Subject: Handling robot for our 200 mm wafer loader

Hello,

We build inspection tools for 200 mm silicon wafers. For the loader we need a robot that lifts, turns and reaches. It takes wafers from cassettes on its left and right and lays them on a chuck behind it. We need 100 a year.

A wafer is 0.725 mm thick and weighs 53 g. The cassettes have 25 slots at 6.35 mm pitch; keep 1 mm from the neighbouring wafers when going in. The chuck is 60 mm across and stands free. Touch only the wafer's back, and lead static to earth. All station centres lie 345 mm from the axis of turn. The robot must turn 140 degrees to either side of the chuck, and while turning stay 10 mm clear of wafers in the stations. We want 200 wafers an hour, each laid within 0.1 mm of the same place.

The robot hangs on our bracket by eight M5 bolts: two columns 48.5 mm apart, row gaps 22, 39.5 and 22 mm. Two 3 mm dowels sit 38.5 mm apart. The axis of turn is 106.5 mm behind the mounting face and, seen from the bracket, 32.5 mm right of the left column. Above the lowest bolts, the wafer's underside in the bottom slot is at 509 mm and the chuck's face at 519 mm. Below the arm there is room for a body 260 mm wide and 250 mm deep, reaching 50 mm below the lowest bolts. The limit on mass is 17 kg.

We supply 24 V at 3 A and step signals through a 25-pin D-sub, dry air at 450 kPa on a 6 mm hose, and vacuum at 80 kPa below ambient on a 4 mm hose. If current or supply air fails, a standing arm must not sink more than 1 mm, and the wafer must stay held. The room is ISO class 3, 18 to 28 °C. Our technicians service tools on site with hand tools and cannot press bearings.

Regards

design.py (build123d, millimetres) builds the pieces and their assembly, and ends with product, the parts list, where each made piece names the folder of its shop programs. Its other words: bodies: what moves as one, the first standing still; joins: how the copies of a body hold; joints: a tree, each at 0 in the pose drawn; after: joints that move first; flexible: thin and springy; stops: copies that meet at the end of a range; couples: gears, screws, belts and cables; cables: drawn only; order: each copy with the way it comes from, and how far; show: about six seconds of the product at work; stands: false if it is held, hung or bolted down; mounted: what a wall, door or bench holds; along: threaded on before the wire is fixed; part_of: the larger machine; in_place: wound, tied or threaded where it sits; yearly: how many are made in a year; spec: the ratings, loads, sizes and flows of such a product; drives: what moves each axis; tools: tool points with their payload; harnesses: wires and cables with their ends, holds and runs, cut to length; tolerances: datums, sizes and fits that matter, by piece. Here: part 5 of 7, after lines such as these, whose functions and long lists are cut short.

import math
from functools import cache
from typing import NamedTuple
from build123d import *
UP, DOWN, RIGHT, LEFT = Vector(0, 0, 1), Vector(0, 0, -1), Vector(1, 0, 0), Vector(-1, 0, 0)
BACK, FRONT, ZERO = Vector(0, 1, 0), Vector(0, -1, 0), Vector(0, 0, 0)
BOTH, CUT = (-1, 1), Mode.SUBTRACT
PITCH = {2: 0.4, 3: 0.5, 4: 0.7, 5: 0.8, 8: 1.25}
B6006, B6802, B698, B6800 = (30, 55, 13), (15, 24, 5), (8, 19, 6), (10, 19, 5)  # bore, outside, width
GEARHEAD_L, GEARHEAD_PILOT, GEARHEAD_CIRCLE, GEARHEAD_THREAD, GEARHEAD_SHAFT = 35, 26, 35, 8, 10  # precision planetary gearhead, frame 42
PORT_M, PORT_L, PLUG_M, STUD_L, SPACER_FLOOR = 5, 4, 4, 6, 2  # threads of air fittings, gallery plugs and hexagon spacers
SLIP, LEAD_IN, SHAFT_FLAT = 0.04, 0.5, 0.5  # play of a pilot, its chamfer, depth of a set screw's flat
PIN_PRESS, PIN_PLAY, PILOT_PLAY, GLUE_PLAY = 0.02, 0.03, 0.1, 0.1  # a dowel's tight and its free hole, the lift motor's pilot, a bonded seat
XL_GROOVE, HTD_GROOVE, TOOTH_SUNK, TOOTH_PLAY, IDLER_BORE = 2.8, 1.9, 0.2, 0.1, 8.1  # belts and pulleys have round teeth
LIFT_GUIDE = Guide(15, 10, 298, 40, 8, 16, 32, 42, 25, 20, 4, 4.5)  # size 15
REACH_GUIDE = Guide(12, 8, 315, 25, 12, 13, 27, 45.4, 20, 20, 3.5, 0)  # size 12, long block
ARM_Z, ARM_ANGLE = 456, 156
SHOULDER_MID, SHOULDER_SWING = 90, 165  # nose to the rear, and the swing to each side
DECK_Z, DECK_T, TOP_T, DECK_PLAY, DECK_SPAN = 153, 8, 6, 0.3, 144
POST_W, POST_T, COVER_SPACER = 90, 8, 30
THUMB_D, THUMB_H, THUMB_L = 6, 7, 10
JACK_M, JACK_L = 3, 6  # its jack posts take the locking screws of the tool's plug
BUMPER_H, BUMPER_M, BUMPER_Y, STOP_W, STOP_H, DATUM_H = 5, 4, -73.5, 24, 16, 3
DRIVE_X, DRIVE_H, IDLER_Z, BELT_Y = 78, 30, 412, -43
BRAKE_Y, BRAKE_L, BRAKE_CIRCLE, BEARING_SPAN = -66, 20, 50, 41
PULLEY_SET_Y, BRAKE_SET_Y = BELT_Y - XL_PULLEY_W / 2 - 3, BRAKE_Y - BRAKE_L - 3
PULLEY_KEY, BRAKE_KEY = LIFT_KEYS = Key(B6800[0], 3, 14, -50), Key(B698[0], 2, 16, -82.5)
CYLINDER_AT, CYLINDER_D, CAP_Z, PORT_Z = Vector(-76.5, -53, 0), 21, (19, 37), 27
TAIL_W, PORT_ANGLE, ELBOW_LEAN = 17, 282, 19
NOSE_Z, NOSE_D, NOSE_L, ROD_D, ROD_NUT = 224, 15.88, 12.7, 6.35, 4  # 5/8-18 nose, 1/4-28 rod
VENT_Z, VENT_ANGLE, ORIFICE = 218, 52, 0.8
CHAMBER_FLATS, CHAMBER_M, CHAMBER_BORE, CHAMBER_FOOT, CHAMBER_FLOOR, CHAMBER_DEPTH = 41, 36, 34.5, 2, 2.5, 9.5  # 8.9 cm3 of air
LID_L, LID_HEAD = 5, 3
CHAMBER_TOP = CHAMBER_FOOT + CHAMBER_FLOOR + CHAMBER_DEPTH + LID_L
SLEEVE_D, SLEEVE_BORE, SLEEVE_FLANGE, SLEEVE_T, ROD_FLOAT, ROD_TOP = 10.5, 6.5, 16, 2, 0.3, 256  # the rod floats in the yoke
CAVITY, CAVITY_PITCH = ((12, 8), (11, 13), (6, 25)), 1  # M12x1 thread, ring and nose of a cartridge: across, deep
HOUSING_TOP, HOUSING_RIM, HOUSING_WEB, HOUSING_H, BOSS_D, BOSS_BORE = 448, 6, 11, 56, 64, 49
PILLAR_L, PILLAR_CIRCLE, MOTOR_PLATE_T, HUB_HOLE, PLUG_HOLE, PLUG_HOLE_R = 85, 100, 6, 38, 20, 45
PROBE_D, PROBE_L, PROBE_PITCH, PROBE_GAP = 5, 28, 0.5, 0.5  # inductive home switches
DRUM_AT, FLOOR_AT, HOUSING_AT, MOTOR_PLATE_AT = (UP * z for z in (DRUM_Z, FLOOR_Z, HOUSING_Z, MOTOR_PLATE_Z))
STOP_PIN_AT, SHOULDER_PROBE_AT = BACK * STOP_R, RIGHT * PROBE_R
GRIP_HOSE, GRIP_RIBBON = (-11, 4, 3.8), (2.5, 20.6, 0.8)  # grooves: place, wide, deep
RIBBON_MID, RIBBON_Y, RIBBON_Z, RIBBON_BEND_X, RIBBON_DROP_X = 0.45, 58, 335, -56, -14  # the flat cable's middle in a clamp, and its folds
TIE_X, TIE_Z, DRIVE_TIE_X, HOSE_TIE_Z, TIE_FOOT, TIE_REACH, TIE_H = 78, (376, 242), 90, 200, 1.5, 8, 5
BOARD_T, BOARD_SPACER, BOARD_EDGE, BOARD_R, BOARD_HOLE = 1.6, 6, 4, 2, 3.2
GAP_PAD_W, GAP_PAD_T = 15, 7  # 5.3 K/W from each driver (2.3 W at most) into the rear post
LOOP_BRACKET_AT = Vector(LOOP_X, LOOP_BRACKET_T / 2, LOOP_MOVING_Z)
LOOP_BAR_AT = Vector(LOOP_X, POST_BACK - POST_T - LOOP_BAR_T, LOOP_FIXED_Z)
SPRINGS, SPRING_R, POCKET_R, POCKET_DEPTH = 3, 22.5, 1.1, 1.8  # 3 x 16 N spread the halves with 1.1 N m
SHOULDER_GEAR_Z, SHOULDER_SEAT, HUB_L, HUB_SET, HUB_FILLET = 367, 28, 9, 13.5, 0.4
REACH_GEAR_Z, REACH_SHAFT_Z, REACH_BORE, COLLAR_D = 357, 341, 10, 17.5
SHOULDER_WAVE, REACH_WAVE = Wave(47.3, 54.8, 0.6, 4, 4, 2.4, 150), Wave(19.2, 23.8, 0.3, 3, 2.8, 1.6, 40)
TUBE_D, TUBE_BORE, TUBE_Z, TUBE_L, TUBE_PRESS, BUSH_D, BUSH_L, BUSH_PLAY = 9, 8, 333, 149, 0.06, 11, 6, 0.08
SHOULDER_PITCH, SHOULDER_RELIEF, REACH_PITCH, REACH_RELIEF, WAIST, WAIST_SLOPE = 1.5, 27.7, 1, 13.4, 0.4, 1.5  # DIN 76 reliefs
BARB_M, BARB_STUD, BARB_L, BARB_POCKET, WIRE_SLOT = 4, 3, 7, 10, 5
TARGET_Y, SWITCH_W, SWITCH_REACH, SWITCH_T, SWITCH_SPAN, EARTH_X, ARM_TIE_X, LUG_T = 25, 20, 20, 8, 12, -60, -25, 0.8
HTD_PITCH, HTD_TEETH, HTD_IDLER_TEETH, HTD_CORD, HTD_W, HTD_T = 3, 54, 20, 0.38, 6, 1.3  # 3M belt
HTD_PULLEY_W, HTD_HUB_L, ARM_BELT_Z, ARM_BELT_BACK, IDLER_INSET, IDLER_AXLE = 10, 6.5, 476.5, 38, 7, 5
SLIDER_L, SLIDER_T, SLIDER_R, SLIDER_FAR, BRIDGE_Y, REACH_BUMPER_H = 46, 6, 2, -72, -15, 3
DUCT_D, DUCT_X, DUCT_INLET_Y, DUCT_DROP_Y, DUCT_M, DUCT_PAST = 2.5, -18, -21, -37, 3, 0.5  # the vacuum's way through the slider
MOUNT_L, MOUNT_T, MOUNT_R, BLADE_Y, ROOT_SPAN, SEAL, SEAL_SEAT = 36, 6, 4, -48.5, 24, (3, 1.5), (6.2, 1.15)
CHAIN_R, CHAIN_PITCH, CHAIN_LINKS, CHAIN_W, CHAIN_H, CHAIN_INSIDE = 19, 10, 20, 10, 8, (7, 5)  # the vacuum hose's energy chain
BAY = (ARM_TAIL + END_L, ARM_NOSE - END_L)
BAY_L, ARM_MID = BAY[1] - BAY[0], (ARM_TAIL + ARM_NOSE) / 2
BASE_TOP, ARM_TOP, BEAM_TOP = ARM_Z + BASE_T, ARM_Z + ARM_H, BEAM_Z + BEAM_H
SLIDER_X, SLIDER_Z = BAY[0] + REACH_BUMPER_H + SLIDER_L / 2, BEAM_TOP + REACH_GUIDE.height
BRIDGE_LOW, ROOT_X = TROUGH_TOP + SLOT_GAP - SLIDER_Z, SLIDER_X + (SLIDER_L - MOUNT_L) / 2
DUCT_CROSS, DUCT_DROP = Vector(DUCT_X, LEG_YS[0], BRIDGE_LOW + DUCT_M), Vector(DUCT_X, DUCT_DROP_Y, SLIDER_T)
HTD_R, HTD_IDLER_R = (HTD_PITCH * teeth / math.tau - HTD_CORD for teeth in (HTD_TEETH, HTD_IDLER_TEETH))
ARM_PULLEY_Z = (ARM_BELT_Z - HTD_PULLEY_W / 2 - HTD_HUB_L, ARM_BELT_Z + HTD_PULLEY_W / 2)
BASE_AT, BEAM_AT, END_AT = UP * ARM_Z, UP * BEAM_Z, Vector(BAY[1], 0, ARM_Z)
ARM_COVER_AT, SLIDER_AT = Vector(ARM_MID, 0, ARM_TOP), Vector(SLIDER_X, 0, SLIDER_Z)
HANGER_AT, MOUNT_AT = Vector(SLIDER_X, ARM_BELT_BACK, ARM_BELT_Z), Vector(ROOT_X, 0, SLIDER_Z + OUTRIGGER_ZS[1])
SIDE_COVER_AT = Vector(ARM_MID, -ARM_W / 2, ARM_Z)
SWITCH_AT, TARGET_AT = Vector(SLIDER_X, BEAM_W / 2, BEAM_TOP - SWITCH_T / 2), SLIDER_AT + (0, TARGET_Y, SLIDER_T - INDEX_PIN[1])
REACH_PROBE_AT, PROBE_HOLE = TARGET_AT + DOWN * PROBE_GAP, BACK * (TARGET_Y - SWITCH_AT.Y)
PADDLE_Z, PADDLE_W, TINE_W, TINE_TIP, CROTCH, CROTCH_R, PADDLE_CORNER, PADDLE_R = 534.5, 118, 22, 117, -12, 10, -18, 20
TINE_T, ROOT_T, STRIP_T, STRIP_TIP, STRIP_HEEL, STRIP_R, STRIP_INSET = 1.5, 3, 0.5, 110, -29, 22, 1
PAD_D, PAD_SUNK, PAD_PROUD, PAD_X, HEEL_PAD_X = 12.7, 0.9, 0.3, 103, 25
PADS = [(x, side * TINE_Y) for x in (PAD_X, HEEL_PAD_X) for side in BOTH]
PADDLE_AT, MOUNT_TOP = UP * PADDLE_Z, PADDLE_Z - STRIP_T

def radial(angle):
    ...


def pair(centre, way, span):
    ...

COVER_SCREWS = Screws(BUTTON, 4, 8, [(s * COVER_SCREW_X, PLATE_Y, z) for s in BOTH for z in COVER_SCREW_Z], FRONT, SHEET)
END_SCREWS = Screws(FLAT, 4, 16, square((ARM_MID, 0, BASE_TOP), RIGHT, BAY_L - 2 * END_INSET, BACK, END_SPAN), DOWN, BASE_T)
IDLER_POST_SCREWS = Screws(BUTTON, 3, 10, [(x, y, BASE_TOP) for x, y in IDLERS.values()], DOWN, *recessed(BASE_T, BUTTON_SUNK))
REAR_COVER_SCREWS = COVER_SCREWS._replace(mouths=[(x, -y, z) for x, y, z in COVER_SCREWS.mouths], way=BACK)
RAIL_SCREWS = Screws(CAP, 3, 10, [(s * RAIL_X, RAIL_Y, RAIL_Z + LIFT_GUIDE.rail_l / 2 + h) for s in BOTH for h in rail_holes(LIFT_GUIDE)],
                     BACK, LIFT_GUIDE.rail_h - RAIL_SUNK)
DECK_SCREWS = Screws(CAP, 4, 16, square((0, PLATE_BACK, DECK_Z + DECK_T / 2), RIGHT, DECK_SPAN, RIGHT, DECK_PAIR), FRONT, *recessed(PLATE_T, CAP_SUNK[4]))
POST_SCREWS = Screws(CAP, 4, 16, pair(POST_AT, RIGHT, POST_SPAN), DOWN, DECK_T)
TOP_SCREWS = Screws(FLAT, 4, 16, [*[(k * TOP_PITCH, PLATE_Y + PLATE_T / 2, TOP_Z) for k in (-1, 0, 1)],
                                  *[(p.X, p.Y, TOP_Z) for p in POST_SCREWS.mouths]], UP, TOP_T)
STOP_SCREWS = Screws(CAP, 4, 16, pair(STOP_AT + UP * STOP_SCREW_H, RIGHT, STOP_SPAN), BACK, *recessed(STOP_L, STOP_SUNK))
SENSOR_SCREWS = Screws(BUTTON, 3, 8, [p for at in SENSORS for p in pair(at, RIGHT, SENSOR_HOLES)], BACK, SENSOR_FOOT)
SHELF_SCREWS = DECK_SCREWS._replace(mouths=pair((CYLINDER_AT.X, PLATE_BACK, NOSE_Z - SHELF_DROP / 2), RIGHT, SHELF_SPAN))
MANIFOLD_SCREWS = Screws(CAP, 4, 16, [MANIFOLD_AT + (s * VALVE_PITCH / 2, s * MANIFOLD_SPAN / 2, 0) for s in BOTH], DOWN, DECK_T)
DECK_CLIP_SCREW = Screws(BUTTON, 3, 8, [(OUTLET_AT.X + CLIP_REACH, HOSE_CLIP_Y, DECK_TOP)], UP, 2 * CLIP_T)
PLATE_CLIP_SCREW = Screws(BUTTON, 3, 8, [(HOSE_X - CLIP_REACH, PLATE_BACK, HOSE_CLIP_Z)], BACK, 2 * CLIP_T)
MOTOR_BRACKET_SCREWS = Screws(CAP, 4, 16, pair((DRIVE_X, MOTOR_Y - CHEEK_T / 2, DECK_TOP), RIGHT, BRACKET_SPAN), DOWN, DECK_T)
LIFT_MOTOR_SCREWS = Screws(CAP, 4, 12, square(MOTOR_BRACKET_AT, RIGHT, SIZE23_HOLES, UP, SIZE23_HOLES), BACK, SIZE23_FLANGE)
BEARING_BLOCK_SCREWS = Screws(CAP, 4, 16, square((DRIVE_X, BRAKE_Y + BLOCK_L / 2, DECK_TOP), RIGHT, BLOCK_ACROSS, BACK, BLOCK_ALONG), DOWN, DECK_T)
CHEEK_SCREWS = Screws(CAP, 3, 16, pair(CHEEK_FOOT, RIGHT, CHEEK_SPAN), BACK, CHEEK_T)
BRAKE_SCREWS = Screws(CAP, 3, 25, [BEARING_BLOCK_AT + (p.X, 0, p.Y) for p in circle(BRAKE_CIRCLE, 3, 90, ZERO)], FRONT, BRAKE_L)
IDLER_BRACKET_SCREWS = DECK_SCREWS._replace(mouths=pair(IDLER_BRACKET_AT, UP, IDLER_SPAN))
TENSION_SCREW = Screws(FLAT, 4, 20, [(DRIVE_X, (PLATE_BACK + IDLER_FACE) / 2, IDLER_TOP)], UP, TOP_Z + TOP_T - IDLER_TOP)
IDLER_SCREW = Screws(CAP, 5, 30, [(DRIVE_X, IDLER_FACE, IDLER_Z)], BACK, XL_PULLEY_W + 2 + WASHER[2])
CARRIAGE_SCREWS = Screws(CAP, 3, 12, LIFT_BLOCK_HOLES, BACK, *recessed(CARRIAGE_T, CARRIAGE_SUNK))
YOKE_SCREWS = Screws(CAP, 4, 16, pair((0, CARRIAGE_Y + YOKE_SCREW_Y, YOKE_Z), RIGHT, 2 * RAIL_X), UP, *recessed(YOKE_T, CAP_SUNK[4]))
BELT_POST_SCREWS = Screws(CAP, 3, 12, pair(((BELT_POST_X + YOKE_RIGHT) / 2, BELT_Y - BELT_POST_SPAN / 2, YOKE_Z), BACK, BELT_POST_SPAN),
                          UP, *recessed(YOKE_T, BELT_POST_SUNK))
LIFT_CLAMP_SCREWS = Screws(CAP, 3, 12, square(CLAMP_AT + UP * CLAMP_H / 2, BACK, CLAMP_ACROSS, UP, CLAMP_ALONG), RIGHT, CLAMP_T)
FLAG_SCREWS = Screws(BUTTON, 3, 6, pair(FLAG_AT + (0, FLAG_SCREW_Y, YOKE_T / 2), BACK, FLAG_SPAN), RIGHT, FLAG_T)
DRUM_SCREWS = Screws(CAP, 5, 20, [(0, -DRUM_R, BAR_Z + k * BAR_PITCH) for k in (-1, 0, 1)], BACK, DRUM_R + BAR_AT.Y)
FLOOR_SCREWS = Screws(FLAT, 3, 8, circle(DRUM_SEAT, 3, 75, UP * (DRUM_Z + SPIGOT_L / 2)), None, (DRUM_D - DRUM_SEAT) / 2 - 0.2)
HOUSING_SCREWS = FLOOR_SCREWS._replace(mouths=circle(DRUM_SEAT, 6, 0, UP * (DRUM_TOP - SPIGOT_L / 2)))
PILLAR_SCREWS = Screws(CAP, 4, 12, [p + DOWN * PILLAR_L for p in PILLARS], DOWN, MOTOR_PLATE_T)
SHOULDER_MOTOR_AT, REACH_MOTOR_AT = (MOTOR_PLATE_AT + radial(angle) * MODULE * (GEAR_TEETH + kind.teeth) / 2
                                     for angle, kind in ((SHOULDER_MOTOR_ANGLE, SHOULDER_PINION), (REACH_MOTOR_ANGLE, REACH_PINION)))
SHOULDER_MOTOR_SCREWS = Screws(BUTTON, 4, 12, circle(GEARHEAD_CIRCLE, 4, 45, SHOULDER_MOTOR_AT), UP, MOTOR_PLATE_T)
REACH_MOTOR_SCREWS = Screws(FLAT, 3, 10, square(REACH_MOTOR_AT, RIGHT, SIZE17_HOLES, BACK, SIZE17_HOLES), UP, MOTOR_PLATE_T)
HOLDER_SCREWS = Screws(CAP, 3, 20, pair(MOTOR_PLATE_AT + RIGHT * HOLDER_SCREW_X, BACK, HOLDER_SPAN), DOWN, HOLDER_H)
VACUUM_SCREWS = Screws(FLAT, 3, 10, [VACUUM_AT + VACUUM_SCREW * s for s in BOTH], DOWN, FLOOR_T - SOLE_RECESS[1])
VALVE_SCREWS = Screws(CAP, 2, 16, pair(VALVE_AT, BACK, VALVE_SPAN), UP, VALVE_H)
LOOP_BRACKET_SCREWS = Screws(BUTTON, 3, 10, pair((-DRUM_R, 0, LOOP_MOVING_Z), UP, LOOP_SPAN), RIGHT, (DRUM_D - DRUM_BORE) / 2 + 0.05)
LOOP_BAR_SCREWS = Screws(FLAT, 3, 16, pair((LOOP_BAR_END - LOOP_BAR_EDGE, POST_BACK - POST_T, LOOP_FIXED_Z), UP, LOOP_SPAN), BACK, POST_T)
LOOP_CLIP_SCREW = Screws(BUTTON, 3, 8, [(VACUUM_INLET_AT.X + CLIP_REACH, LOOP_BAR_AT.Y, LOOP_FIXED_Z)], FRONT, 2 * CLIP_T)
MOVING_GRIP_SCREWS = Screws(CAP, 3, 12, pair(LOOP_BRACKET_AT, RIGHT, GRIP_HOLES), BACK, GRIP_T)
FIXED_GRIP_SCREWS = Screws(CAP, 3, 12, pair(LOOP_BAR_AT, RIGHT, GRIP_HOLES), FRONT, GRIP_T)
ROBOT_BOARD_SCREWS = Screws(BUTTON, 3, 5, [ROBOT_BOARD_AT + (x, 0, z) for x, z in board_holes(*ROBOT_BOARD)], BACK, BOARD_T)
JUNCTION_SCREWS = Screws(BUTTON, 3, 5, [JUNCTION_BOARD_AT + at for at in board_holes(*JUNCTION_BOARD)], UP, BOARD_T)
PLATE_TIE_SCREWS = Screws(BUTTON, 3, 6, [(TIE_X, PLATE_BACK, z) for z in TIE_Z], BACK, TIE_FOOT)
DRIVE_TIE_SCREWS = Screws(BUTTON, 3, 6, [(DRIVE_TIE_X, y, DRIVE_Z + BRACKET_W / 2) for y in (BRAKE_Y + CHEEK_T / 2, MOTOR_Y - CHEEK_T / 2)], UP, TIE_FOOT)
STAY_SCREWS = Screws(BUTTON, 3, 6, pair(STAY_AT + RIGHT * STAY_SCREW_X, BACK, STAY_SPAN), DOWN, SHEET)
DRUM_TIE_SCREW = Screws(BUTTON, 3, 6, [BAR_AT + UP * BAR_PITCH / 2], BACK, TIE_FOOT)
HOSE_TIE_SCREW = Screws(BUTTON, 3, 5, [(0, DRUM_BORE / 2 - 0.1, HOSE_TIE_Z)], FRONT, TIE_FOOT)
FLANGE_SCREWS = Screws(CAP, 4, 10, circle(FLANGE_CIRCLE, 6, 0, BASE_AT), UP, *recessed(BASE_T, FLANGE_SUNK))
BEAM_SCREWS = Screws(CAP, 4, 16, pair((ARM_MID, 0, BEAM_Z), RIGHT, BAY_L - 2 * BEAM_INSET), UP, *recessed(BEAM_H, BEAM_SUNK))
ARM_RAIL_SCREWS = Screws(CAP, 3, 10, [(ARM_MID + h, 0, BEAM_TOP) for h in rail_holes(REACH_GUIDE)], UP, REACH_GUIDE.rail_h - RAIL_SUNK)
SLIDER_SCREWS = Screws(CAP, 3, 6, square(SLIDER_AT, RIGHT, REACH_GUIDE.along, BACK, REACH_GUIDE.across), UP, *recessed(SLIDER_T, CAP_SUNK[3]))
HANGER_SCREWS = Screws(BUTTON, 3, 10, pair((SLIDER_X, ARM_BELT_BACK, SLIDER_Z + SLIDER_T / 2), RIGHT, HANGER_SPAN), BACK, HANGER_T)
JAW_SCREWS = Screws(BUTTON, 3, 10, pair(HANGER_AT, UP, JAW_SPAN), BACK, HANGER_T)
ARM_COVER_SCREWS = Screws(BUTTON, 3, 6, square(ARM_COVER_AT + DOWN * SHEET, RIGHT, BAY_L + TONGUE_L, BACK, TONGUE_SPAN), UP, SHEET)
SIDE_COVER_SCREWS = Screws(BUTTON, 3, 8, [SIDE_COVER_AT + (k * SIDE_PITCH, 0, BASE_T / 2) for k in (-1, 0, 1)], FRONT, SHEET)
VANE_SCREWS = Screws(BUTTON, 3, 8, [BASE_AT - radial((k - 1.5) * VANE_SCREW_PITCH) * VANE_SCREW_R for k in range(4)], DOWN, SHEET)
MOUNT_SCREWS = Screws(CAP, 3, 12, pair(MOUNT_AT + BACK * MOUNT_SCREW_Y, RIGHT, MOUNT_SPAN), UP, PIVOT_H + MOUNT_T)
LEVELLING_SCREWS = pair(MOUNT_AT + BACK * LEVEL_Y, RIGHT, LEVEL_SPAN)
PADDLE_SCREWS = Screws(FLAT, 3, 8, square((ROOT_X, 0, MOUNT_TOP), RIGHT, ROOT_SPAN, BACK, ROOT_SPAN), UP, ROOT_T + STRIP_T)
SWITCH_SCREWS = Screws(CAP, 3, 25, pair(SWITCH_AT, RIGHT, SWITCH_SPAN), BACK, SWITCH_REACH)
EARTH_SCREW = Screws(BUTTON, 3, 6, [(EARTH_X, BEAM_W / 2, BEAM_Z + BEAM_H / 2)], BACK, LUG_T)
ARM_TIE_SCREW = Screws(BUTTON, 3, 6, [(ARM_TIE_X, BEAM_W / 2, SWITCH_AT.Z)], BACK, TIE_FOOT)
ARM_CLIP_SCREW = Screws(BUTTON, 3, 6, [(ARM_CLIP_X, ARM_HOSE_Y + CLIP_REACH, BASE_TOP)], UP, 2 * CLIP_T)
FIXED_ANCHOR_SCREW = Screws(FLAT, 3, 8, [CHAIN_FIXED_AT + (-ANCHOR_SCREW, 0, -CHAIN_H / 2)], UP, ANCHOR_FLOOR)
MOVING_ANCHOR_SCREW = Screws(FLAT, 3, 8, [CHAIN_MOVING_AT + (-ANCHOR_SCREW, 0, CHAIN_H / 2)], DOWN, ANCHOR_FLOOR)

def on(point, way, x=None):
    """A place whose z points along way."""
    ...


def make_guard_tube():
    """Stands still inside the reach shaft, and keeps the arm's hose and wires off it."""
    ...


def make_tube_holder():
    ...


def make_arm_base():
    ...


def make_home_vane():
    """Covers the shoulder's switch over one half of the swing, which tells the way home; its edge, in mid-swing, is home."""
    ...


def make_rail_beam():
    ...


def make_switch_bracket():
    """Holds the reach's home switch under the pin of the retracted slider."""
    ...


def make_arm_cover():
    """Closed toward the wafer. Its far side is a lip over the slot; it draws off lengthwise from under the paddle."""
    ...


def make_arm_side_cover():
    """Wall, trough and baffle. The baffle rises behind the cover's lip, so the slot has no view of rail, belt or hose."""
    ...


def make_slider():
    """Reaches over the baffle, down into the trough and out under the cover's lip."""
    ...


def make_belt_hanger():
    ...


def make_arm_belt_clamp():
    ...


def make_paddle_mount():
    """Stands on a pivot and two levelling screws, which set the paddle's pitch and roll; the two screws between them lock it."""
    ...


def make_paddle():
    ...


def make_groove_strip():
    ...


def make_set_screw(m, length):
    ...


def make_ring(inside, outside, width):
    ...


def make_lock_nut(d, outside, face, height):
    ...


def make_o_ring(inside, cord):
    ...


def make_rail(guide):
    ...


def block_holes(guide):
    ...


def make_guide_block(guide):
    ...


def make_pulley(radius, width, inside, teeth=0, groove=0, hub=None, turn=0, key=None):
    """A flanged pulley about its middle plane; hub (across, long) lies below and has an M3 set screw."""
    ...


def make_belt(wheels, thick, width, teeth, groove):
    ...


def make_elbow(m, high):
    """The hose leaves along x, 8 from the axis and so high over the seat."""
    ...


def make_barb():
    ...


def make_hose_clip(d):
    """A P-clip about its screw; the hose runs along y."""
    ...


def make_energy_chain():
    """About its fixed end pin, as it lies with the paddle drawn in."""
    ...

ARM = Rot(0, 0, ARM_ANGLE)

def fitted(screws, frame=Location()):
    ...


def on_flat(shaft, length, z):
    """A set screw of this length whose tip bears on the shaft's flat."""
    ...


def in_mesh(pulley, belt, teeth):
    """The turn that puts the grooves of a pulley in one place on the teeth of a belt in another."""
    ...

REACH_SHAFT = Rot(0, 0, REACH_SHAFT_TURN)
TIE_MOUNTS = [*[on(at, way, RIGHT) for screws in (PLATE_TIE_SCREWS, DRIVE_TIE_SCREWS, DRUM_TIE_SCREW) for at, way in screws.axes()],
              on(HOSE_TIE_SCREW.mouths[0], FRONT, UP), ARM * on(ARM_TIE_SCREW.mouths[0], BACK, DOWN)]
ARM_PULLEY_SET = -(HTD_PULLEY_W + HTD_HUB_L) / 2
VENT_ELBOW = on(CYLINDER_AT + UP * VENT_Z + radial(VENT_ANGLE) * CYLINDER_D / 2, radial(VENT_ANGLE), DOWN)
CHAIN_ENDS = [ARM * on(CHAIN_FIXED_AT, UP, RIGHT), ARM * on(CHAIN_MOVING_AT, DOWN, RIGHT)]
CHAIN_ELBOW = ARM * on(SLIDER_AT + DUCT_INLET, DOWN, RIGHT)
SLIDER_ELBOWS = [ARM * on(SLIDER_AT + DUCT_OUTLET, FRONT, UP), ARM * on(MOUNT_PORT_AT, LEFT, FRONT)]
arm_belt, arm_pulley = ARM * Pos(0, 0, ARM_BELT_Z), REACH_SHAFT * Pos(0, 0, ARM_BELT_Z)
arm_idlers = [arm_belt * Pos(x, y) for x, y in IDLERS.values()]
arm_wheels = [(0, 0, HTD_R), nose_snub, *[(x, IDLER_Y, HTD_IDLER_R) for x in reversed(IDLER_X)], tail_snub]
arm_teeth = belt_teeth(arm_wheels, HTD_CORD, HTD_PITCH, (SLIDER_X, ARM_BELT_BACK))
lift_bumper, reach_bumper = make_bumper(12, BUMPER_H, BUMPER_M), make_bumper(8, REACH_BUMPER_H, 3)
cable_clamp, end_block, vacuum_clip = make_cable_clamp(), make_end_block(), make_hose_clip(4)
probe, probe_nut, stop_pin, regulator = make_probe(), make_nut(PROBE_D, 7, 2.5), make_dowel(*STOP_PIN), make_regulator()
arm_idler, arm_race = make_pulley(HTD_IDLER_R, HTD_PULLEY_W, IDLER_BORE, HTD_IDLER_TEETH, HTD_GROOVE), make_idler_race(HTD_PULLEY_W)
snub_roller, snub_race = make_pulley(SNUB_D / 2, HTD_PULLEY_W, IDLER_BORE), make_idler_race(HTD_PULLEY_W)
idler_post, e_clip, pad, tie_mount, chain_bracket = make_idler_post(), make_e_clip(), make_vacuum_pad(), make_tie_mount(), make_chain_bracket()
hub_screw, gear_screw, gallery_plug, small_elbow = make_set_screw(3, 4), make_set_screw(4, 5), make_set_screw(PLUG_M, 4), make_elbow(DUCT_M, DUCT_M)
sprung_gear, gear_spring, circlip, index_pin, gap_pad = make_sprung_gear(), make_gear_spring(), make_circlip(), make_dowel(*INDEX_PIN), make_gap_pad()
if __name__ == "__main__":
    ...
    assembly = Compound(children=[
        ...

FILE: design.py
        Pos(0, 0, REACH_GEAR_Z - HUB_L) * make_lock_nut(B6802[0], 25, 21, 5),  # Reach nut-1
        Pos(0, 0, ARM_PULLEY_Z[1] - BUSH_L) * make_ring(TUBE_D + BUSH_PLAY, BUSH_D, BUSH_L),  # Pipe bush-1
        Pos(0, 0, TUBE_Z) * make_guard_tube(),  # Guard tube-1

        Pos(MOTOR_PLATE_AT) * make_tube_holder(),  # Tube holder-1
        *fitted(HOLDER_SCREWS),  # Tube holder screw

        ARM * Pos(BASE_AT) * make_arm_base(),  # Arm base-1
        *fitted(FLANGE_SCREWS, ARM),  # Flange screw
        ARM * Pos(BASE_AT) * make_home_vane(),  # Home vane-1
        *fitted(VANE_SCREWS, ARM),  # Vane screw
        ARM * Pos(BAY[0], 0, ARM_Z) * Rot(0, 0, 180) * end_block,  # End block-1
        ARM * Pos(END_AT) * end_block,  # End block-2
        *fitted(END_SCREWS, ARM),  # End block screw
        *[ARM * on((x, 0, SLIDER_Z + SLIDER_T / 2), way) * reach_bumper for x, way in zip(BAY, (RIGHT, LEFT))],  # Reach bumper
        arm_pulley * make_pulley(HTD_R, HTD_PULLEY_W, B6802[0], HTD_TEETH, HTD_GROOVE, (24, HTD_HUB_L), in_mesh(arm_pulley, arm_belt, arm_teeth)),  # Arm pulley-1
        REACH_SHAFT * on_flat(B6802[0], 4, ARM_BELT_Z + ARM_PULLEY_SET) * hub_screw,  # Hub set screw-3
        *[ARM * Pos(at) * idler_post for at in IDLER_POST_SCREWS.mouths],  # Idler post
        *fitted(IDLER_POST_SCREWS, ARM),  # Idler post screw
        *[place * Rot(0, 0, in_mesh(place, arm_belt, arm_teeth)) * arm_idler for place in arm_idlers[:2]],  # Arm idler
        *[place * snub_roller for place in arm_idlers[2:]],  # Snub roller
        *[place * snub_race for place in arm_idlers[2:]],  # Snub roller race
        *[place * arm_race for place in arm_idlers[:2]],  # Arm idler race
        *[place * Pos(0, 0, HTD_PULLEY_W / 2 + 1) * Rot(0, 0, 90) * e_clip for place in arm_idlers],  # Idler clip
        arm_belt * make_belt(arm_wheels, HTD_T, HTD_W, arm_teeth, HTD_GROOVE),  # Arm belt-1
        ARM * Pos(BEAM_AT) * make_rail_beam(),  # Rail beam-1
        *fitted(BEAM_SCREWS, ARM),  # Beam screw
        ARM * Pos(BEAM_AT + UP * BARB_L) * make_barb(),  # Beam barb-1
        ARM * Pos(SWITCH_AT) * make_switch_bracket(),  # Switch bracket-1
        *fitted(SWITCH_SCREWS, ARM),  # Switch bracket screw
        ARM * Pos(REACH_PROBE_AT) * probe,  # Reach home switch-1
        ARM * Pos(SLIDER_X, TARGET_Y, BEAM_TOP) * probe_nut,  # Switch nut-2
        *fitted(EARTH_SCREW, ARM),  # Earth screw
        *fitted(ARM_TIE_SCREW, ARM),  # Arm tie screw
        ARM * Pos(ARM_MID, 0, BEAM_TOP) * make_rail(REACH_GUIDE),  # Reach rail-1
        ARM * Pos(SLIDER_X, 0, BEAM_TOP) * make_guide_block(REACH_GUIDE),  # Reach block-1
        *fitted(ARM_RAIL_SCREWS, ARM),  # Reach rail screw
        ARM * Pos(SLIDER_AT) * make_slider(),  # Slider-1
        *fitted(SLIDER_SCREWS, ARM),  # Slider screw
        ARM * Pos(TARGET_AT) * index_pin,  # Index pin-3
        ARM * on(SLIDER_AT + DUCT_CROSS, FRONT) * make_set_screw(DUCT_M, 3),  # Slider plug-1
        ARM * Pos(SLIDER_AT + DUCT_DROP) * gallery_plug,  # Gallery plug-2
        *[place * small_elbow for place in SLIDER_ELBOWS],  # Slider fitting
        CHAIN_ELBOW * make_elbow(DUCT_M, CHAIN_H / 2),  # Slider inlet-1
        CHAIN_ENDS[0] * make_energy_chain(),  # Energy chain-1
        *[place * chain_bracket for place in CHAIN_ENDS],  # Chain bracket
        *fitted(FIXED_ANCHOR_SCREW, ARM),  # Fixed bracket screw
        *fitted(MOVING_ANCHOR_SCREW, ARM),  # Moving bracket screw
        ARM * Pos(HANGER_AT) * make_belt_hanger(),  # Belt hanger-1
        *fitted(HANGER_SCREWS, ARM),  # Hanger screw
        ARM * Pos(HANGER_AT) * make_arm_belt_clamp(),  # Arm belt clamp-1
        *fitted(JAW_SCREWS, ARM),  # Arm clamp screw
        ARM * on(ARM_CLIP_SCREW.mouths[0], UP, FRONT) * make_hose_clip(3),  # Arm hose clip-1
        *fitted(ARM_CLIP_SCREW, ARM),  # Arm clip screw
        ARM * Pos(ARM_COVER_AT) * make_arm_cover(),  # Arm cover-1
        *fitted(ARM_COVER_SCREWS, ARM),  # Arm cover screw
        ARM * Pos(SIDE_COVER_AT) * make_arm_side_cover(),  # Arm side cover-1
        *fitted(SIDE_COVER_SCREWS, ARM),  # Side cover screw
        ARM * Pos(MOUNT_AT) * make_paddle_mount(),  # Paddle mount-1
        *fitted(MOUNT_SCREWS, ARM),  # Mount screw
        *[ARM * Pos(at + UP * MOUNT_T) * make_set_screw(3, MOUNT_T) for at in LEVELLING_SCREWS],  # Levelling screw
        ARM * Pos(ROOT_X, 0, MOUNT_TOP - SEAL_SEAT[1] / 2) * make_o_ring(*SEAL),  # Mount seal-1
        ARM * Pos(PADDLE_AT) * make_paddle(),  # Paddle-1
        ARM * Pos(PADDLE_AT) * make_groove_strip(),  # Groove strip-1
        *[ARM * Pos(x, y, PADDLE_Z + TINE_T - PAD_SUNK) * pad for x, y in PADS],  # Vacuum pad
        *fitted(PADDLE_SCREWS, ARM),  # Paddle screw
    ])


# ================================================================ product
ALUMINIUM, SHEET_ALUMINIUM, STAINLESS, GEAR_STEEL = "aluminium 6061-T6", "aluminium 5052-H32", "stainless steel 303", "alloy steel 42CrMo4"
BLACK, ARM_BLACK, HARD_COAT, STRIP_COAT, GOLD = (f"{colour} anodised aluminium" for colour in ("#414341", "#4a4f52", "#484a47", "#5a5b57", "#cdb784"))
COVER_PAINT, GREY, STEEL, NICKEL, DARK_PLASTIC = "#414341 paint", "aluminium", "stainless steel", "nickel", "black plastic"


def made(material, finish, *names, **more):
    return {name: {"folder": name.lower().replace(" ", "_"), "material": material, "finish": finish, **more} for name in names}


def bought(what, material, finish, grams, *threads):
    return {"bought": what, "material": material, "finish": finish, "grams": grams, **({"threads": list(threads)} if threads else {})}


def standard(what, locked=False):
    return {"bought": f"{what} with thread lock" if locked else what, "finish": STEEL}


def male(d, start, end, pitch=None):
    return {"male": True, "d": d, "pitch": pitch or PITCH[d], "from": start, "to": end}


def female(d, start, end, pitch=None):
    return {**male(d, start, end, pitch), "male": False}


def hex_spacer(m, length, grams, material=STAINLESS, finish=STEEL):
    return bought(f"hexagon spacer M{m} x {length}, male-female", material, finish, grams,
                  male(m, ZERO, DOWN * STUD_L), female(m, UP * length, UP * max(SPACER_FLOOR, length - 9)))


def held(datums, *features):
    return {"general": "ISO 2768-mK", "datums": datums, "features": list(features)}


def fit(d, at, size, position=None, ra=0.8):
    """A bore or journal, by a point on its axis."""
    return {"d": d, "at": at, "size": size, "ra": ra, **({"position": position} if position else {})}


def slip_fit(d, z):
    """The seat of a hub or pilot whose bore is H7."""
    return fit(d - SLIP, UP * z, "js8", ra=1.6)


def level(at, place):
    return {"at": at, "place": place}


def dowel_datums(dowels, origin, normal):
    """A point on the axis of the first dowel's hole, and one on the wall of the second's slot."""
    first, second = (mouth - origin + dowels.way for mouth in dowels.mouths)
    return first, second + normal * (dowels.d + PIN_PLAY) / 2


def dowel_seats(dowels, origin, normal, position):
    hole, wall = dowel_datums(dowels, origin, normal)
    return fit(dowels.d + PIN_PLAY, hole, "JS7", position, 1.6), level(wall, position / 2)


def copies(name, *which):
    """Copies of a piece by their numbers; without numbers, all screws of that name."""
    return [f"{name}-{k}" for k in which or range(1, len(SCREWS[name].mouths) + 1)]


def upto(name, count):
    return copies(name, *range(1, count + 1))


def single(*names):
    return [f"{name}-1" for name in names]


def put(what, way, travel=30, **more):
    return {"put": [what] if isinstance(what, str) else what, "from": way, "travel": travel, **more}


def screw_in(name, *which, turn=0, **more):
    screws = SCREWS[name]
    return put(copies(name, *which), screws.way.rotate(Axis.Z, turn), screws.length + screws.sunk + 2, **more)


def screw_round(name):
    return [put(copy, way, 12) for copy, (_, way) in zip(copies(name), SCREWS[name].axes())]


def gear_springs(number):
    return upto("Gear spring", number * SPRINGS)[-SPRINGS:]


def split_gear(name, number, hub):
    """The springs go in at their free length; the sprung half is then wound on until its hole takes the pin."""
    return {"group": name.lower(), "steps": [{"put": single(name)}, put(gear_springs(number), hub), put(f"Sprung gear-{number}", hub),
                                             put(f"Gear circlip-{number}", hub), put(f"Index pin-{number}", hub)]}


def hose_end(copy, place, at, out):
    return {"on": copy, "by": "fitting", "at": (place * Pos(at)).position, "out": (place * Pos(out)).position - place.position}


def elbow_end(copy, place, high=PORT_M):
    return hose_end(copy, place, (8, 0, high), RIGHT)


def lead(copy, at, out):
    return {"on": copy, "by": "lead", "at": at, "out": out}


def robot_plug(ref, **more):
    return {"board": "Robot board-1", "ref": ref, **more}


def junction_plug(ref, **more):
    return {"board": "Junction board-1", "ref": ref, **more}


def tie(number, along, bundle):
    return {"tie": f"Tie mount-{number}", "at": (TIE_MOUNTS[number - 1] * Pos(TIE_REACH, 0, TIE_H + bundle / 2)).position, "along": along}


def wires(plug, first, unit, gauge, amps, *nets):
    """A unit's leads (net, colour) on a plug, from the pin first onward."""
    return [[net, f"{plug}.{first + k}", f"{unit}.{k + 1}", f"{gauge} {colour}", amps] for k, (net, colour) in enumerate(nets)]


def phases(axis):
    return [(f"{axis}_{phase}", colour) for phase, colour in zip(("A1", "A2", "B1", "B2"), ("black", "green", "red", "blue"))]


def sensor(supply, signal):
    return [(supply, "brown"), (signal, "black"), ("GND", "blue")]


SCREWS = {
    "Cover screw": COVER_SCREWS, "Rear cover screw": REAR_COVER_SCREWS, "Deck screw": DECK_SCREWS, "Post screw": POST_SCREWS,
    "Top screw": TOP_SCREWS, "Stop block screw": STOP_SCREWS, "Lift rail screw": RAIL_SCREWS,
    "Carriage screw": CARRIAGE_SCREWS, "Yoke screw": YOKE_SCREWS, "Belt post screw": BELT_POST_SCREWS, "Flag screw": FLAG_SCREWS,
    "Lift clamp screw": LIFT_CLAMP_SCREWS, "Sensor screw": SENSOR_SCREWS, "Motor bracket screw": MOTOR_BRACKET_SCREWS,
    "Lift motor screw": LIFT_MOTOR_SCREWS, "Bearing block screw": BEARING_BLOCK_SCREWS, "Brake screw": BRAKE_SCREWS,
    "Idler bracket screw": IDLER_BRACKET_SCREWS, "Lift idler screw": IDLER_SCREW, "Cylinder bracket screw": SHELF_SCREWS,
    "Manifold screw": MANIFOLD_SCREWS, "Deck clip screw": DECK_CLIP_SCREW, "Plate clip screw": PLATE_CLIP_SCREW,
    "Robot board screw": ROBOT_BOARD_SCREWS, "Junction screw": JUNCTION_SCREWS, "Loop bar screw": LOOP_BAR_SCREWS,
    "Loop bracket screw": LOOP_BRACKET_SCREWS, "Fixed clamp screw": FIXED_GRIP_SCREWS, "Moving clamp screw": MOVING_GRIP_SCREWS,
    "Drum screw": DRUM_SCREWS, "Floor screw": FLOOR_SCREWS, "Vacuum block screw": VACUUM_SCREWS, "Valve screw": VALVE_SCREWS,
    "Housing screw": HOUSING_SCREWS, "Pillar screw": PILLAR_SCREWS, "Shoulder motor screw": SHOULDER_MOTOR_SCREWS,
    "Reach motor screw": REACH_MOTOR_SCREWS, "Flange screw": FLANGE_SCREWS, "End block screw": END_SCREWS,
    "Idler post screw": IDLER_POST_SCREWS, "Beam screw": BEAM_SCREWS, "Reach rail screw": ARM_RAIL_SCREWS,
    "Slider screw": SLIDER_SCREWS, "Hanger screw": HANGER_SCREWS, "Arm clamp screw": JAW_SCREWS, "Arm clip screw": ARM_CLIP_SCREW,
    "Arm cover screw": ARM_COVER_SCREWS, "Mount screw": MOUNT_SCREWS, "Paddle screw": PADDLE_SCREWS,
    "Plate tie screw": PLATE_TIE_SCREWS, "Drive tie screw": DRIVE_TIE_SCREWS, "Drum tie screw": DRUM_TIE_SCREW, "Loop clip screw": LOOP_CLIP_SCREW,
    "Stay screw": STAY_SCREWS, "Hose tie screw": HOSE_TIE_SCREW, "Tension screw": TENSION_SCREW, "Cheek screw": CHEEK_SCREWS,
    "Tube holder screw": HOLDER_SCREWS, "Side cover screw": SIDE_COVER_SCREWS, "Switch bracket screw": SWITCH_SCREWS, "Earth screw": EARTH_SCREW,
    "Arm tie screw": ARM_TIE_SCREW, "Vane screw": VANE_SCREWS, "Fixed bracket screw": FIXED_ANCHOR_SCREW, "Moving bracket screw": MOVING_ANCHOR_SCREW}
LOCKED = (LIFT_MOTOR_SCREWS, SHOULDER_MOTOR_SCREWS, REACH_MOTOR_SCREWS, BRAKE_SCREWS, PILLAR_SCREWS, IDLER_SCREW, IDLER_POST_SCREWS, FLANGE_SCREWS,
          BELT_POST_SCREWS, LIFT_CLAMP_SCREWS, SLIDER_SCREWS, HANGER_SCREWS, JAW_SCREWS, FIXED_GRIP_SCREWS, MOVING_GRIP_SCREWS, CHEEK_SCREWS,
          HOLDER_SCREWS, VANE_SCREWS, MOUNT_SCREWS, FIXED_ANCHOR_SCREW, MOVING_ANCHOR_SCREW)

LIFT_MOTOR = "stepper motor NEMA 23, 45 long, 0.6 N m, 24 V 2 A"
SHOULDER_MOTOR = "stepper motor NEMA 17 with precision planetary gearhead 7.2:1, backlash 2 arcmin, 1.5 N m at its output, 24 V 1 A"
REACH_MOTOR = "stepper motor NEMA 17, 40 long, 0.4 N m, 24 V 1 A"
BRAKE = "spring-applied brake 1.3 N m, 24 V 7 W"
BRAKE_BEARING = "flanged ball bearing F698-2Z, 8 x 19 x 6"
CYLINDER = "air cylinder, stainless, low friction, 19 bore x 172 stroke"
LIFT_RAIL = "miniature profile rail size 15 x 298 with two ball blocks, wipers and grease nipples"
REACH_RAIL = "miniature profile rail size 12 x 315 with long ball block, wipers and grease port"
LIFT_IDLER = "toothed idler pulley XL, 12 teeth, for belt 12.7 wide, with ball bearings"
ARM_IDLER = "toothed idler pulley 3M, 20 teeth, with ball bearings"
SNUB_ROLLER = "plain idler pulley 18 x 8, with ball bearings"
ENERGY_CHAIN = f"cleanroom energy chain R{CHAIN_R}, 7 x 5 inside, {CHAIN_LINKS} links of {CHAIN_PITCH}, with two end brackets"
CARTRIDGE_THREAD = male(CAVITY[0][0], ZERO, DOWN * (CAVITY[0][1] - 1.5 * CAVITY_PITCH), CAVITY_PITCH)
NOSE, NEAR = radial(ARM_ANGLE), radial(ARM_ANGLE + 90)
SHOULDER_RANGE = [SHOULDER_MID - ARM_ANGLE + s * SHOULDER_SWING for s in BOTH]
HOSE_GRIP = Vector(GRIP_HOSE[0], GRIP_HOSE[2] / 2, 0)
RIBBON_FIXED, RIBBON_MOVING = (at + (GRIP_RIBBON[0], side * RIBBON_MID, 0) for at, side in zip((LOOP_BAR_AT, LOOP_BRACKET_AT), BOTH))
VENT_MOUTH = (VENT_ELBOW * Pos(8, 0, 5)).position

product = {
    "name": "200 mm wafer handling robot: lift (Z axis), shoulder and reach",
    "yearly": 100,
    "part_of": "wafer loader",
    "stands": False,
    "mounted": ["Mounting plate-1"],
    "pieces": {
        **made(ALUMINIUM, GOLD, "Mounting plate", "Rear post", "Stop block", "Carriage", "Yoke", "Belt post", "Motor bracket",
               "Bearing block", "Idler bracket", "Cylinder bracket", "Loop bar", "Loop bracket", "Bearing cheek"),
        **made(SHEET_ALUMINIUM, COVER_PAINT, "Left cover", "Right cover"),
        **made(ALUMINIUM, BLACK, "Bottom deck", "Top deck"),
        **made(ALUMINIUM, BLACK, "Drive housing", threads=[female(PROBE_D, *[SHOULDER_PROBE_AT + UP * (HOUSING_H - z) for z in (HOUSING_WEB, 0)], PROBE_PITCH)]),
        **made(ALUMINIUM, GREY, "Switch bracket", threads=[female(PROBE_D, *pair(PROBE_HOLE, UP, SWITCH_T), PROBE_PITCH)]),
        **made(ALUMINIUM, GREY, "Air chamber", threads=[male(10.3, UP * CHAMBER_FOOT, DOWN * 4, 0.941),
                                                        female(CHAMBER_M, UP * CHAMBER_TOP, UP * (CHAMBER_TOP - LID_L), 1.5)]),
        **made(ALUMINIUM, GREY, "Chamber lid", threads=[male(CHAMBER_M, ZERO, DOWN * LID_L, 1.5), female(10.3, UP * LID_HEAD, DOWN * LID_L, 0.941)]),
        **made("stainless steel 304", "blackened steel", "Bonding strip", "Bonding clamp", "Double flag"),
        **made(ALUMINIUM, GREY, "Drum", "Drum floor", "Drum bar", "Air manifold", "Vacuum block", "Lift belt clamp", "Rail beam",
               "Slider", "Belt hanger", "Arm belt clamp", "Motor plate", "Shoulder spacer"),
        **made("stainless steel 430", STEEL, "Home vane"),
        **made(STAINLESS, STEEL, "Lift shaft", "Idler post", "Shoulder shaft", "Reach shaft", "Rod sleeve"),
        **made("stainless steel 304", STEEL, "Guard tube", "Reach spacer"),
        **made(GEAR_STEEL, "blackened steel", "Shoulder gear", "Reach gear", "Sprung gear", "Shoulder pinion", "Reach pinion"),
        **made("spring steel", "blackened steel", "Gear spring"),
        **made(ALUMINIUM, ARM_BLACK, "Arm base", "End block", "Paddle mount"),
        **made(SHEET_ALUMINIUM, ARM_BLACK, "Arm cover", "Arm side cover"),
        **made(SHEET_ALUMINIUM, GREY, "Cable stay"),
        **made(ALUMINIUM, HARD_COAT, "Paddle"),
        **made(SHEET_ALUMINIUM, STRIP_COAT, "Groove strip"),
        **made("PEEK ESD", DARK_PLASTIC, "Vacuum pad"),
        **made("acetal (POM)", "white plastic", "Cable clamp", "Tube holder"),
        **made("FR4", "green plastic", "Robot board", "Junction board"),
        **{name: standard(f"{s.kind} M{s.m}x{s.length}", s in LOCKED) for name, s in SCREWS.items()},
        "Hub set screw": standard("ISO4026 M3x4", True), "Pinion set screw": standard("ISO4026 M3x4", True),
        "Gear set screw": standard("ISO4026 M4x5", True), "Gallery plug": standard("ISO4026 M4x4 with thread sealant"),
        "Stop pin": standard("ISO2338 8x14"), "Index pin": standard("ISO2338 4x8"), "Idler clip": standard("DIN6799 4"),
        "Frame dowel": standard("ISO2338 4x12"), "Drive dowel": standard("ISO2338 3x10"), "Idler washer": standard("ISO7089 M5"),
        "Levelling screw": standard(f"ISO4026 M3x{MOUNT_T}", True), "Slider plug": standard("ISO4026 M3x3 with thread sealant"),
        **{name: bought(f"parallel key DIN 6885 A, {key.width} x {key.width} x {key.length}", STAINLESS, STEEL, grams)
           for name, key, grams in (("Pulley key", PULLEY_KEY, 1), ("Brake key", BRAKE_KEY, 0.5))},
        "Brake bearing inner": bought(BRAKE_BEARING, "bearing steel 100Cr6", STEEL, 2), "Brake bearing outer": bought(BRAKE_BEARING, "bearing steel 100Cr6", STEEL, 6),
        "Lift bearing inner": standard("BEARING 6800"), "Lift bearing outer": standard("BEARING 6800"),
        "Shoulder bearing inner": standard("BEARING 6006"), "Shoulder bearing outer": standard("BEARING 6006"),
        "Reach bearing inner": standard("BEARING 6802"), "Reach bearing outer": standard("BEARING 6802"),
        "Gear circlip": {**bought("retaining ring DIN 471, 36 x 1.75", "spring steel", "blackened steel", 5), "flexible": True},
        **{name: {**bought(f"wave spring washer {wave.inside} x {wave.outside} x {wave.thick}, free height {wave.free}, {wave.newtons} N at {wave.work}",
                           "spring steel", "blackened steel", grams), "flexible": True}
           for name, wave, grams in (("Shoulder wave spring", SHOULDER_WAVE, 2.8), ("Reach wave spring", REACH_WAVE, 0.4))},
        "Mount seal": {"bought": "ORING 3x1.5", "material": "rubber FKM"},
        "Bonding screw": bought("thumb screw M3 x 10, high head", STAINLESS, STEEL, 2, male(3, ZERO, DOWN * THUMB_L)),
        "Cover spacer": hex_spacer(4, COVER_SPACER, 10), "Pillar": hex_spacer(4, PILLAR_L, 13, ALUMINIUM, GREY),
        "Robot board spacer": hex_spacer(3, BOARD_SPACER, 1), "Junction spacer": hex_spacer(3, BOARD_SPACER, 1), "Jack post": hex_spacer(JACK_M, JACK_L, 1),
        "Lift bumper": bought("urethane bumper 12 x 5 with M4 stud", "rubber PU", "black rubber", 2, male(4, ZERO, DOWN * BUMPER_H)),
        "Reach bumper": bought("urethane bumper 8 x 3 with M3 stud", "rubber PU", "black rubber", 1, male(3, ZERO, DOWN * BUMPER_H)),
        "Stop buffer": bought("urethane buffer sleeve 8 x 12 x 6", "rubber PU", "black rubber", 0.5),
        "Tool connector": bought("D-sub 25 panel connector, crimp pins, 5 A", "steel DC01", NICKEL, 12),
        "Lift rail": bought(LIFT_RAIL, "stainless steel 440C", STEEL, 318),
        "Lift block": bought(LIFT_RAIL, "stainless steel 440C", STEEL, 59, *[female(3, p, p + DOWN * LIFT_GUIDE.thread) for p in block_holes(LIFT_GUIDE)]),
        "Reach rail": bought(REACH_RAIL, "stainless steel 440C", STEEL, 205),
        "Reach block": bought(REACH_RAIL, "stainless steel 440C", STEEL, 54, *[female(3, p, p + DOWN * REACH_GUIDE.thread) for p in block_holes(REACH_GUIDE)]),
        **dict.fromkeys(("Home sensor", "Down sensor"), bought("slotted optical sensor 5 V 20 mA, NPN, with leads", "PC", DARK_PLASTIC, 3)),
        "Lift motor case": bought(LIFT_MOTOR, "mild steel S235", "black paint", 480),
        "Lift motor shaft": bought(LIFT_MOTOR, STAINLESS, STEEL, 8),
        "Coupling": bought("clamp coupling 19 x 25, bores 6.35 and 8, 2 N m", ALUMINIUM, GREY, 15),
        "Brake case": bought(BRAKE, "mild steel S235", "zinc steel", 270),
        "Brake hub": bought(BRAKE, "steel C45", STEEL, 35, female(3, *[(r, 0, BRAKE_Y - BRAKE_SET_Y) for r in (8, BRAKE_KEY.top)])),
        "Lift pulley": bought("timing pulley XL, 12 teeth, for belt 12.7 wide, bore 10 with keyway", ALUMINIUM, GREY, 12,
                              female(3, *[(r, 0, PULLEY_SET_Y - BELT_Y) for r in (9, PULLEY_KEY.top)])),
        "Lift idler": bought(LIFT_IDLER, ALUMINIUM, GREY, 10.5), "Lift idler race": bought(LIFT_IDLER, "bearing steel 100Cr6", STEEL, 4.7),
        "Lift belt": bought("endless toothed belt 198 XL, 99 teeth, 5.08 mm pitch, 12.7 wide, corded polyurethane", "rubber PU", "black rubber", 14.7),

        "Cylinder body": bought(CYLINDER, "stainless steel 304", "chrome", 150, male(NOSE_D, UP * NOSE_Z, UP * (NOSE_Z + NOSE_L), 1.411),
                                *[female(d, UP * z + radial(a) * CYLINDER_D / 2, UP * z + radial(a) * 6, p)
                                  for a, z, d, p in ((PORT_ANGLE, PORT_Z, 10.3, 0.941), (VENT_ANGLE, VENT_Z, 5, 0.8))]),
        "Cylinder rod": bought(CYLINDER, STAINLESS, "chrome", 60, male(ROD_D, UP * (NOSE_Z + NOSE_L), UP * ROD_TOP, 0.907)),
        "Nose nut": bought("cylinder mounting nut 5/8-18", STAINLESS, STEEL, 10, female(NOSE_D, ZERO, UP * 6, 1.411)),
        "Rod nut": bought("jam nut 1/4-28", STAINLESS, STEEL, 2, female(ROD_D, ZERO, UP * ROD_NUT, 0.907)),
        "Brass elbow": bought(f"brass elbow 1/8 NPT for 6 mm hose, orifice {ORIFICE}", "brass C360", "brass", 16, male(10.3, UP * 2, DOWN * 4, 0.941)),
        "Elbow fitting": bought("swivel elbow fitting M5 for 4 mm hose", "brass C360", NICKEL, 5, male(5, ZERO, DOWN * 4)),
        "Riser fitting": bought("swivel elbow fitting M5 for 3 mm hose", "brass C360", NICKEL, 5, male(5, ZERO, DOWN * 4)),
        "Slider fitting": bought("swivel elbow fitting M3 for 3 mm hose", "brass C360", NICKEL, 2.5, male(3, ZERO, DOWN * 3)),
        "Slider inlet": bought("long swivel elbow fitting M3 for 3 mm hose", "brass C360", NICKEL, 2.7, male(3, ZERO, DOWN * 3)),
        "Energy chain": {**bought(ENERGY_CHAIN, "PA6", DARK_PLASTIC, 9), "flexible": True},
        "Chain bracket": bought(ENERGY_CHAIN, "PA6", DARK_PLASTIC, 0.6),
        "Air fitting": bought("push-in fitting M5 for 6 mm hose", "brass C360", NICKEL, 6, male(5, ZERO, DOWN * 4)),
        "Vacuum inlet": bought("bulkhead fitting M8 for 4 mm hose", "brass C360", NICKEL, 12, male(8, ZERO, UP * DECK_T)),
        "Pressure regulator": bought("cartridge pressure regulator M12x1, 0 to 400 kPa", "brass C360", "brass", 55, CARTRIDGE_THREAD),
        "Descent regulator": bought("cartridge relief regulator M12x1, 0 to 400 kPa", "brass C360", "brass", 55, CARTRIDGE_THREAD),
        "Low air switch": bought("pressure switch M5, opens below 276 kPa, 48 V 1 A, with leads", "PBT-GF30", DARK_PLASTIC, 18, male(5, ZERO, DOWN * 3)),
        "Balance switch": bought("pressure switch M5, opens below 230 kPa, 48 V 1 A, with leads", "PBT-GF30", DARK_PLASTIC, 12, male(5, ZERO, DOWN * 3)),
        "Gauge plug": bought("blanking plug M5 with sealing ring", "brass C360", NICKEL, 2, male(PORT_M, ZERO, DOWN * PORT_L)),
        "Vacuum switch": bought("vacuum switch M5, closes at -60 kPa, 24 V, with leads", "PBT-GF30", DARK_PLASTIC, 12, male(5, ZERO, DOWN * 3)),
        "Vacuum valve": bought("solenoid valve 3/2 for vacuum, normally open, with base gasket and vent filter, 24 V 1 W, with leads",
                               "PBT-GF30", "grey plastic", 30),
        "Gap pad": bought(f"self-adhesive thermal gap pad {GAP_PAD_W} x {GAP_PAD_W} x {GAP_PAD_T}, very soft, 5 W/m K", "silicone", "grey rubber", 4),
        "Hose grommet": bought("rubber grommet, bore 4, for a hole of 7", "rubber EPDM", "black rubber", 0.4),
        "Tie mount": bought("screw-on cable tie mount", "PA6", "white plastic", 0.3),
        "Hose clip": bought("P-clip for 6 mm hose", "PA6", "white plastic", 0.5),
        "Vacuum clip": bought("P-clip for 4 mm hose", "PA6", "white plastic", 0.4),
        "Arm hose clip": bought("P-clip for 3 mm hose", "PA6", "white plastic", 0.3),
        **{name: bought("inductive proximity switch M5x0.5, range 1.5 mm, 24 V, NPN, with lead", STAINLESS, STEEL, 3, male(PROBE_D, ZERO, DOWN * 25, PROBE_PITCH))
           for name in ("Shoulder home switch", "Reach home switch")},
        "Switch nut": bought("thin nut M5x0.5 of the proximity switch", STAINLESS, STEEL, 0.5, female(PROBE_D, ZERO, UP * 2.5, PROBE_PITCH)),
        "Shoulder motor case": bought(SHOULDER_MOTOR, "mild steel S235", "black paint", 545,
                                      *[female(4, p, p + DOWN * GEARHEAD_THREAD) for p, _ in SHOULDER_MOTOR_SCREWS.axes(SHOULDER_MOTOR_AT)]),
        "Shoulder motor shaft": bought(SHOULDER_MOTOR, STAINLESS, STEEL, 21),
        "Reach motor case": bought(REACH_MOTOR, "mild steel S235", "black paint", 275, *[female(3, p, p + DOWN * 5) for p, _ in REACH_MOTOR_SCREWS.axes(REACH_MOTOR_AT)]),
        "Reach motor shaft": bought(REACH_MOTOR, STAINLESS, STEEL, 4.5),
        "Shoulder nut": bought("bearing nut KM 6, M30x1.5, with thread lock", "steel C45", STEEL, 43, female(B6006[0], ZERO, DOWN * 7, SHOULDER_PITCH)),
        "Reach nut": bought("bearing nut KM 2, M15x1, with thread lock", "steel C45", STEEL, 10, female(B6802[0], ZERO, DOWN * 5, REACH_PITCH)),
        "Pipe bush": bought(f"dry-running polymer bush {TUBE_D} x {BUSH_D} x {BUSH_L}", "PA6", "grey plastic", 0.3),
        "Beam barb": bought("barb fitting M4 with sealing ring, for 3 mm hose", STAINLESS, STEEL, 1, male(BARB_M, ZERO, UP * BARB_STUD)),
        "Arm pulley": bought("timing pulley 3M, 54 teeth, bore 15", ALUMINIUM, GREY, 55, female(3, *[(r, 0, ARM_PULLEY_SET) for r in (12, 7.5)])),
        "Arm idler": bought(ARM_IDLER, ALUMINIUM, GREY, 7), "Arm idler race": bought(ARM_IDLER, "bearing steel 100Cr6", STEEL, 3),
        "Snub roller": bought(SNUB_ROLLER, ALUMINIUM, GREY, 6), "Snub roller race": bought(SNUB_ROLLER, "bearing steel 100Cr6", STEEL, 3),
        "Arm belt": bought("endless toothed belt 705-3M, 235 teeth, 3 mm pitch, 6 wide, corded polyurethane", "rubber PU", "black rubber", 9),
    },
    "bodies": {
        "frame": ["Mounting plate-1"],
        "lift shaft": [*single("Lift motor shaft", "Coupling", "Lift shaft", "Lift pulley", "Brake hub", "Brake bearing inner", "Lift bearing inner"),
                       *single("Pulley key", "Brake key"), *upto("Hub set screw", 2)],
        "lift idler": ["Lift idler-1"],
        "carriage": [*single("Carriage", "Yoke", "Belt post", "Lift belt clamp", "Double flag", "Cylinder rod", "Drum", "Drum bar", "Drum floor",
                             "Loop bracket", "Junction board", "Vacuum block", "Vacuum valve", "Vacuum switch", "Drive housing", "Motor plate", "Cable stay",
                             "Stop pin", "Stop buffer", "Shoulder home switch", "Switch nut", "Shoulder motor case", "Reach motor case", "Guard tube", "Tube holder"),
                     "Shoulder wave spring-1", *upto("Lift block", 4), *upto("Rod sleeve", 2), *upto("Rod nut", 2), *upto("Junction spacer", 4), *upto("Pillar", 4),
                     *upto("Shoulder bearing outer", 2), "Elbow fitting-2", "Riser fitting-1", "Cable clamp-2", *copies("Tie mount", 5, 6), "Hose grommet-1",
                     *[copy for name in ("Carriage screw", "Yoke screw", "Belt post screw", "Lift clamp screw", "Flag screw", "Junction screw",
                                         "Loop bracket screw", "Moving clamp screw", "Drum screw", "Floor screw", "Vacuum block screw", "Valve screw",
                                         "Drum tie screw", "Hose tie screw", "Stay screw", "Housing screw", "Pillar screw", "Shoulder motor screw",
                                         "Reach motor screw", "Tube holder screw") for copy in copies(name)]],
        "shoulder pinion": [*single("Shoulder motor shaft", "Shoulder pinion"), *copies("Pinion set screw", 1, 3)],
        "reach pinion": [*single("Reach motor shaft", "Reach pinion"), "Pinion set screw-2"],
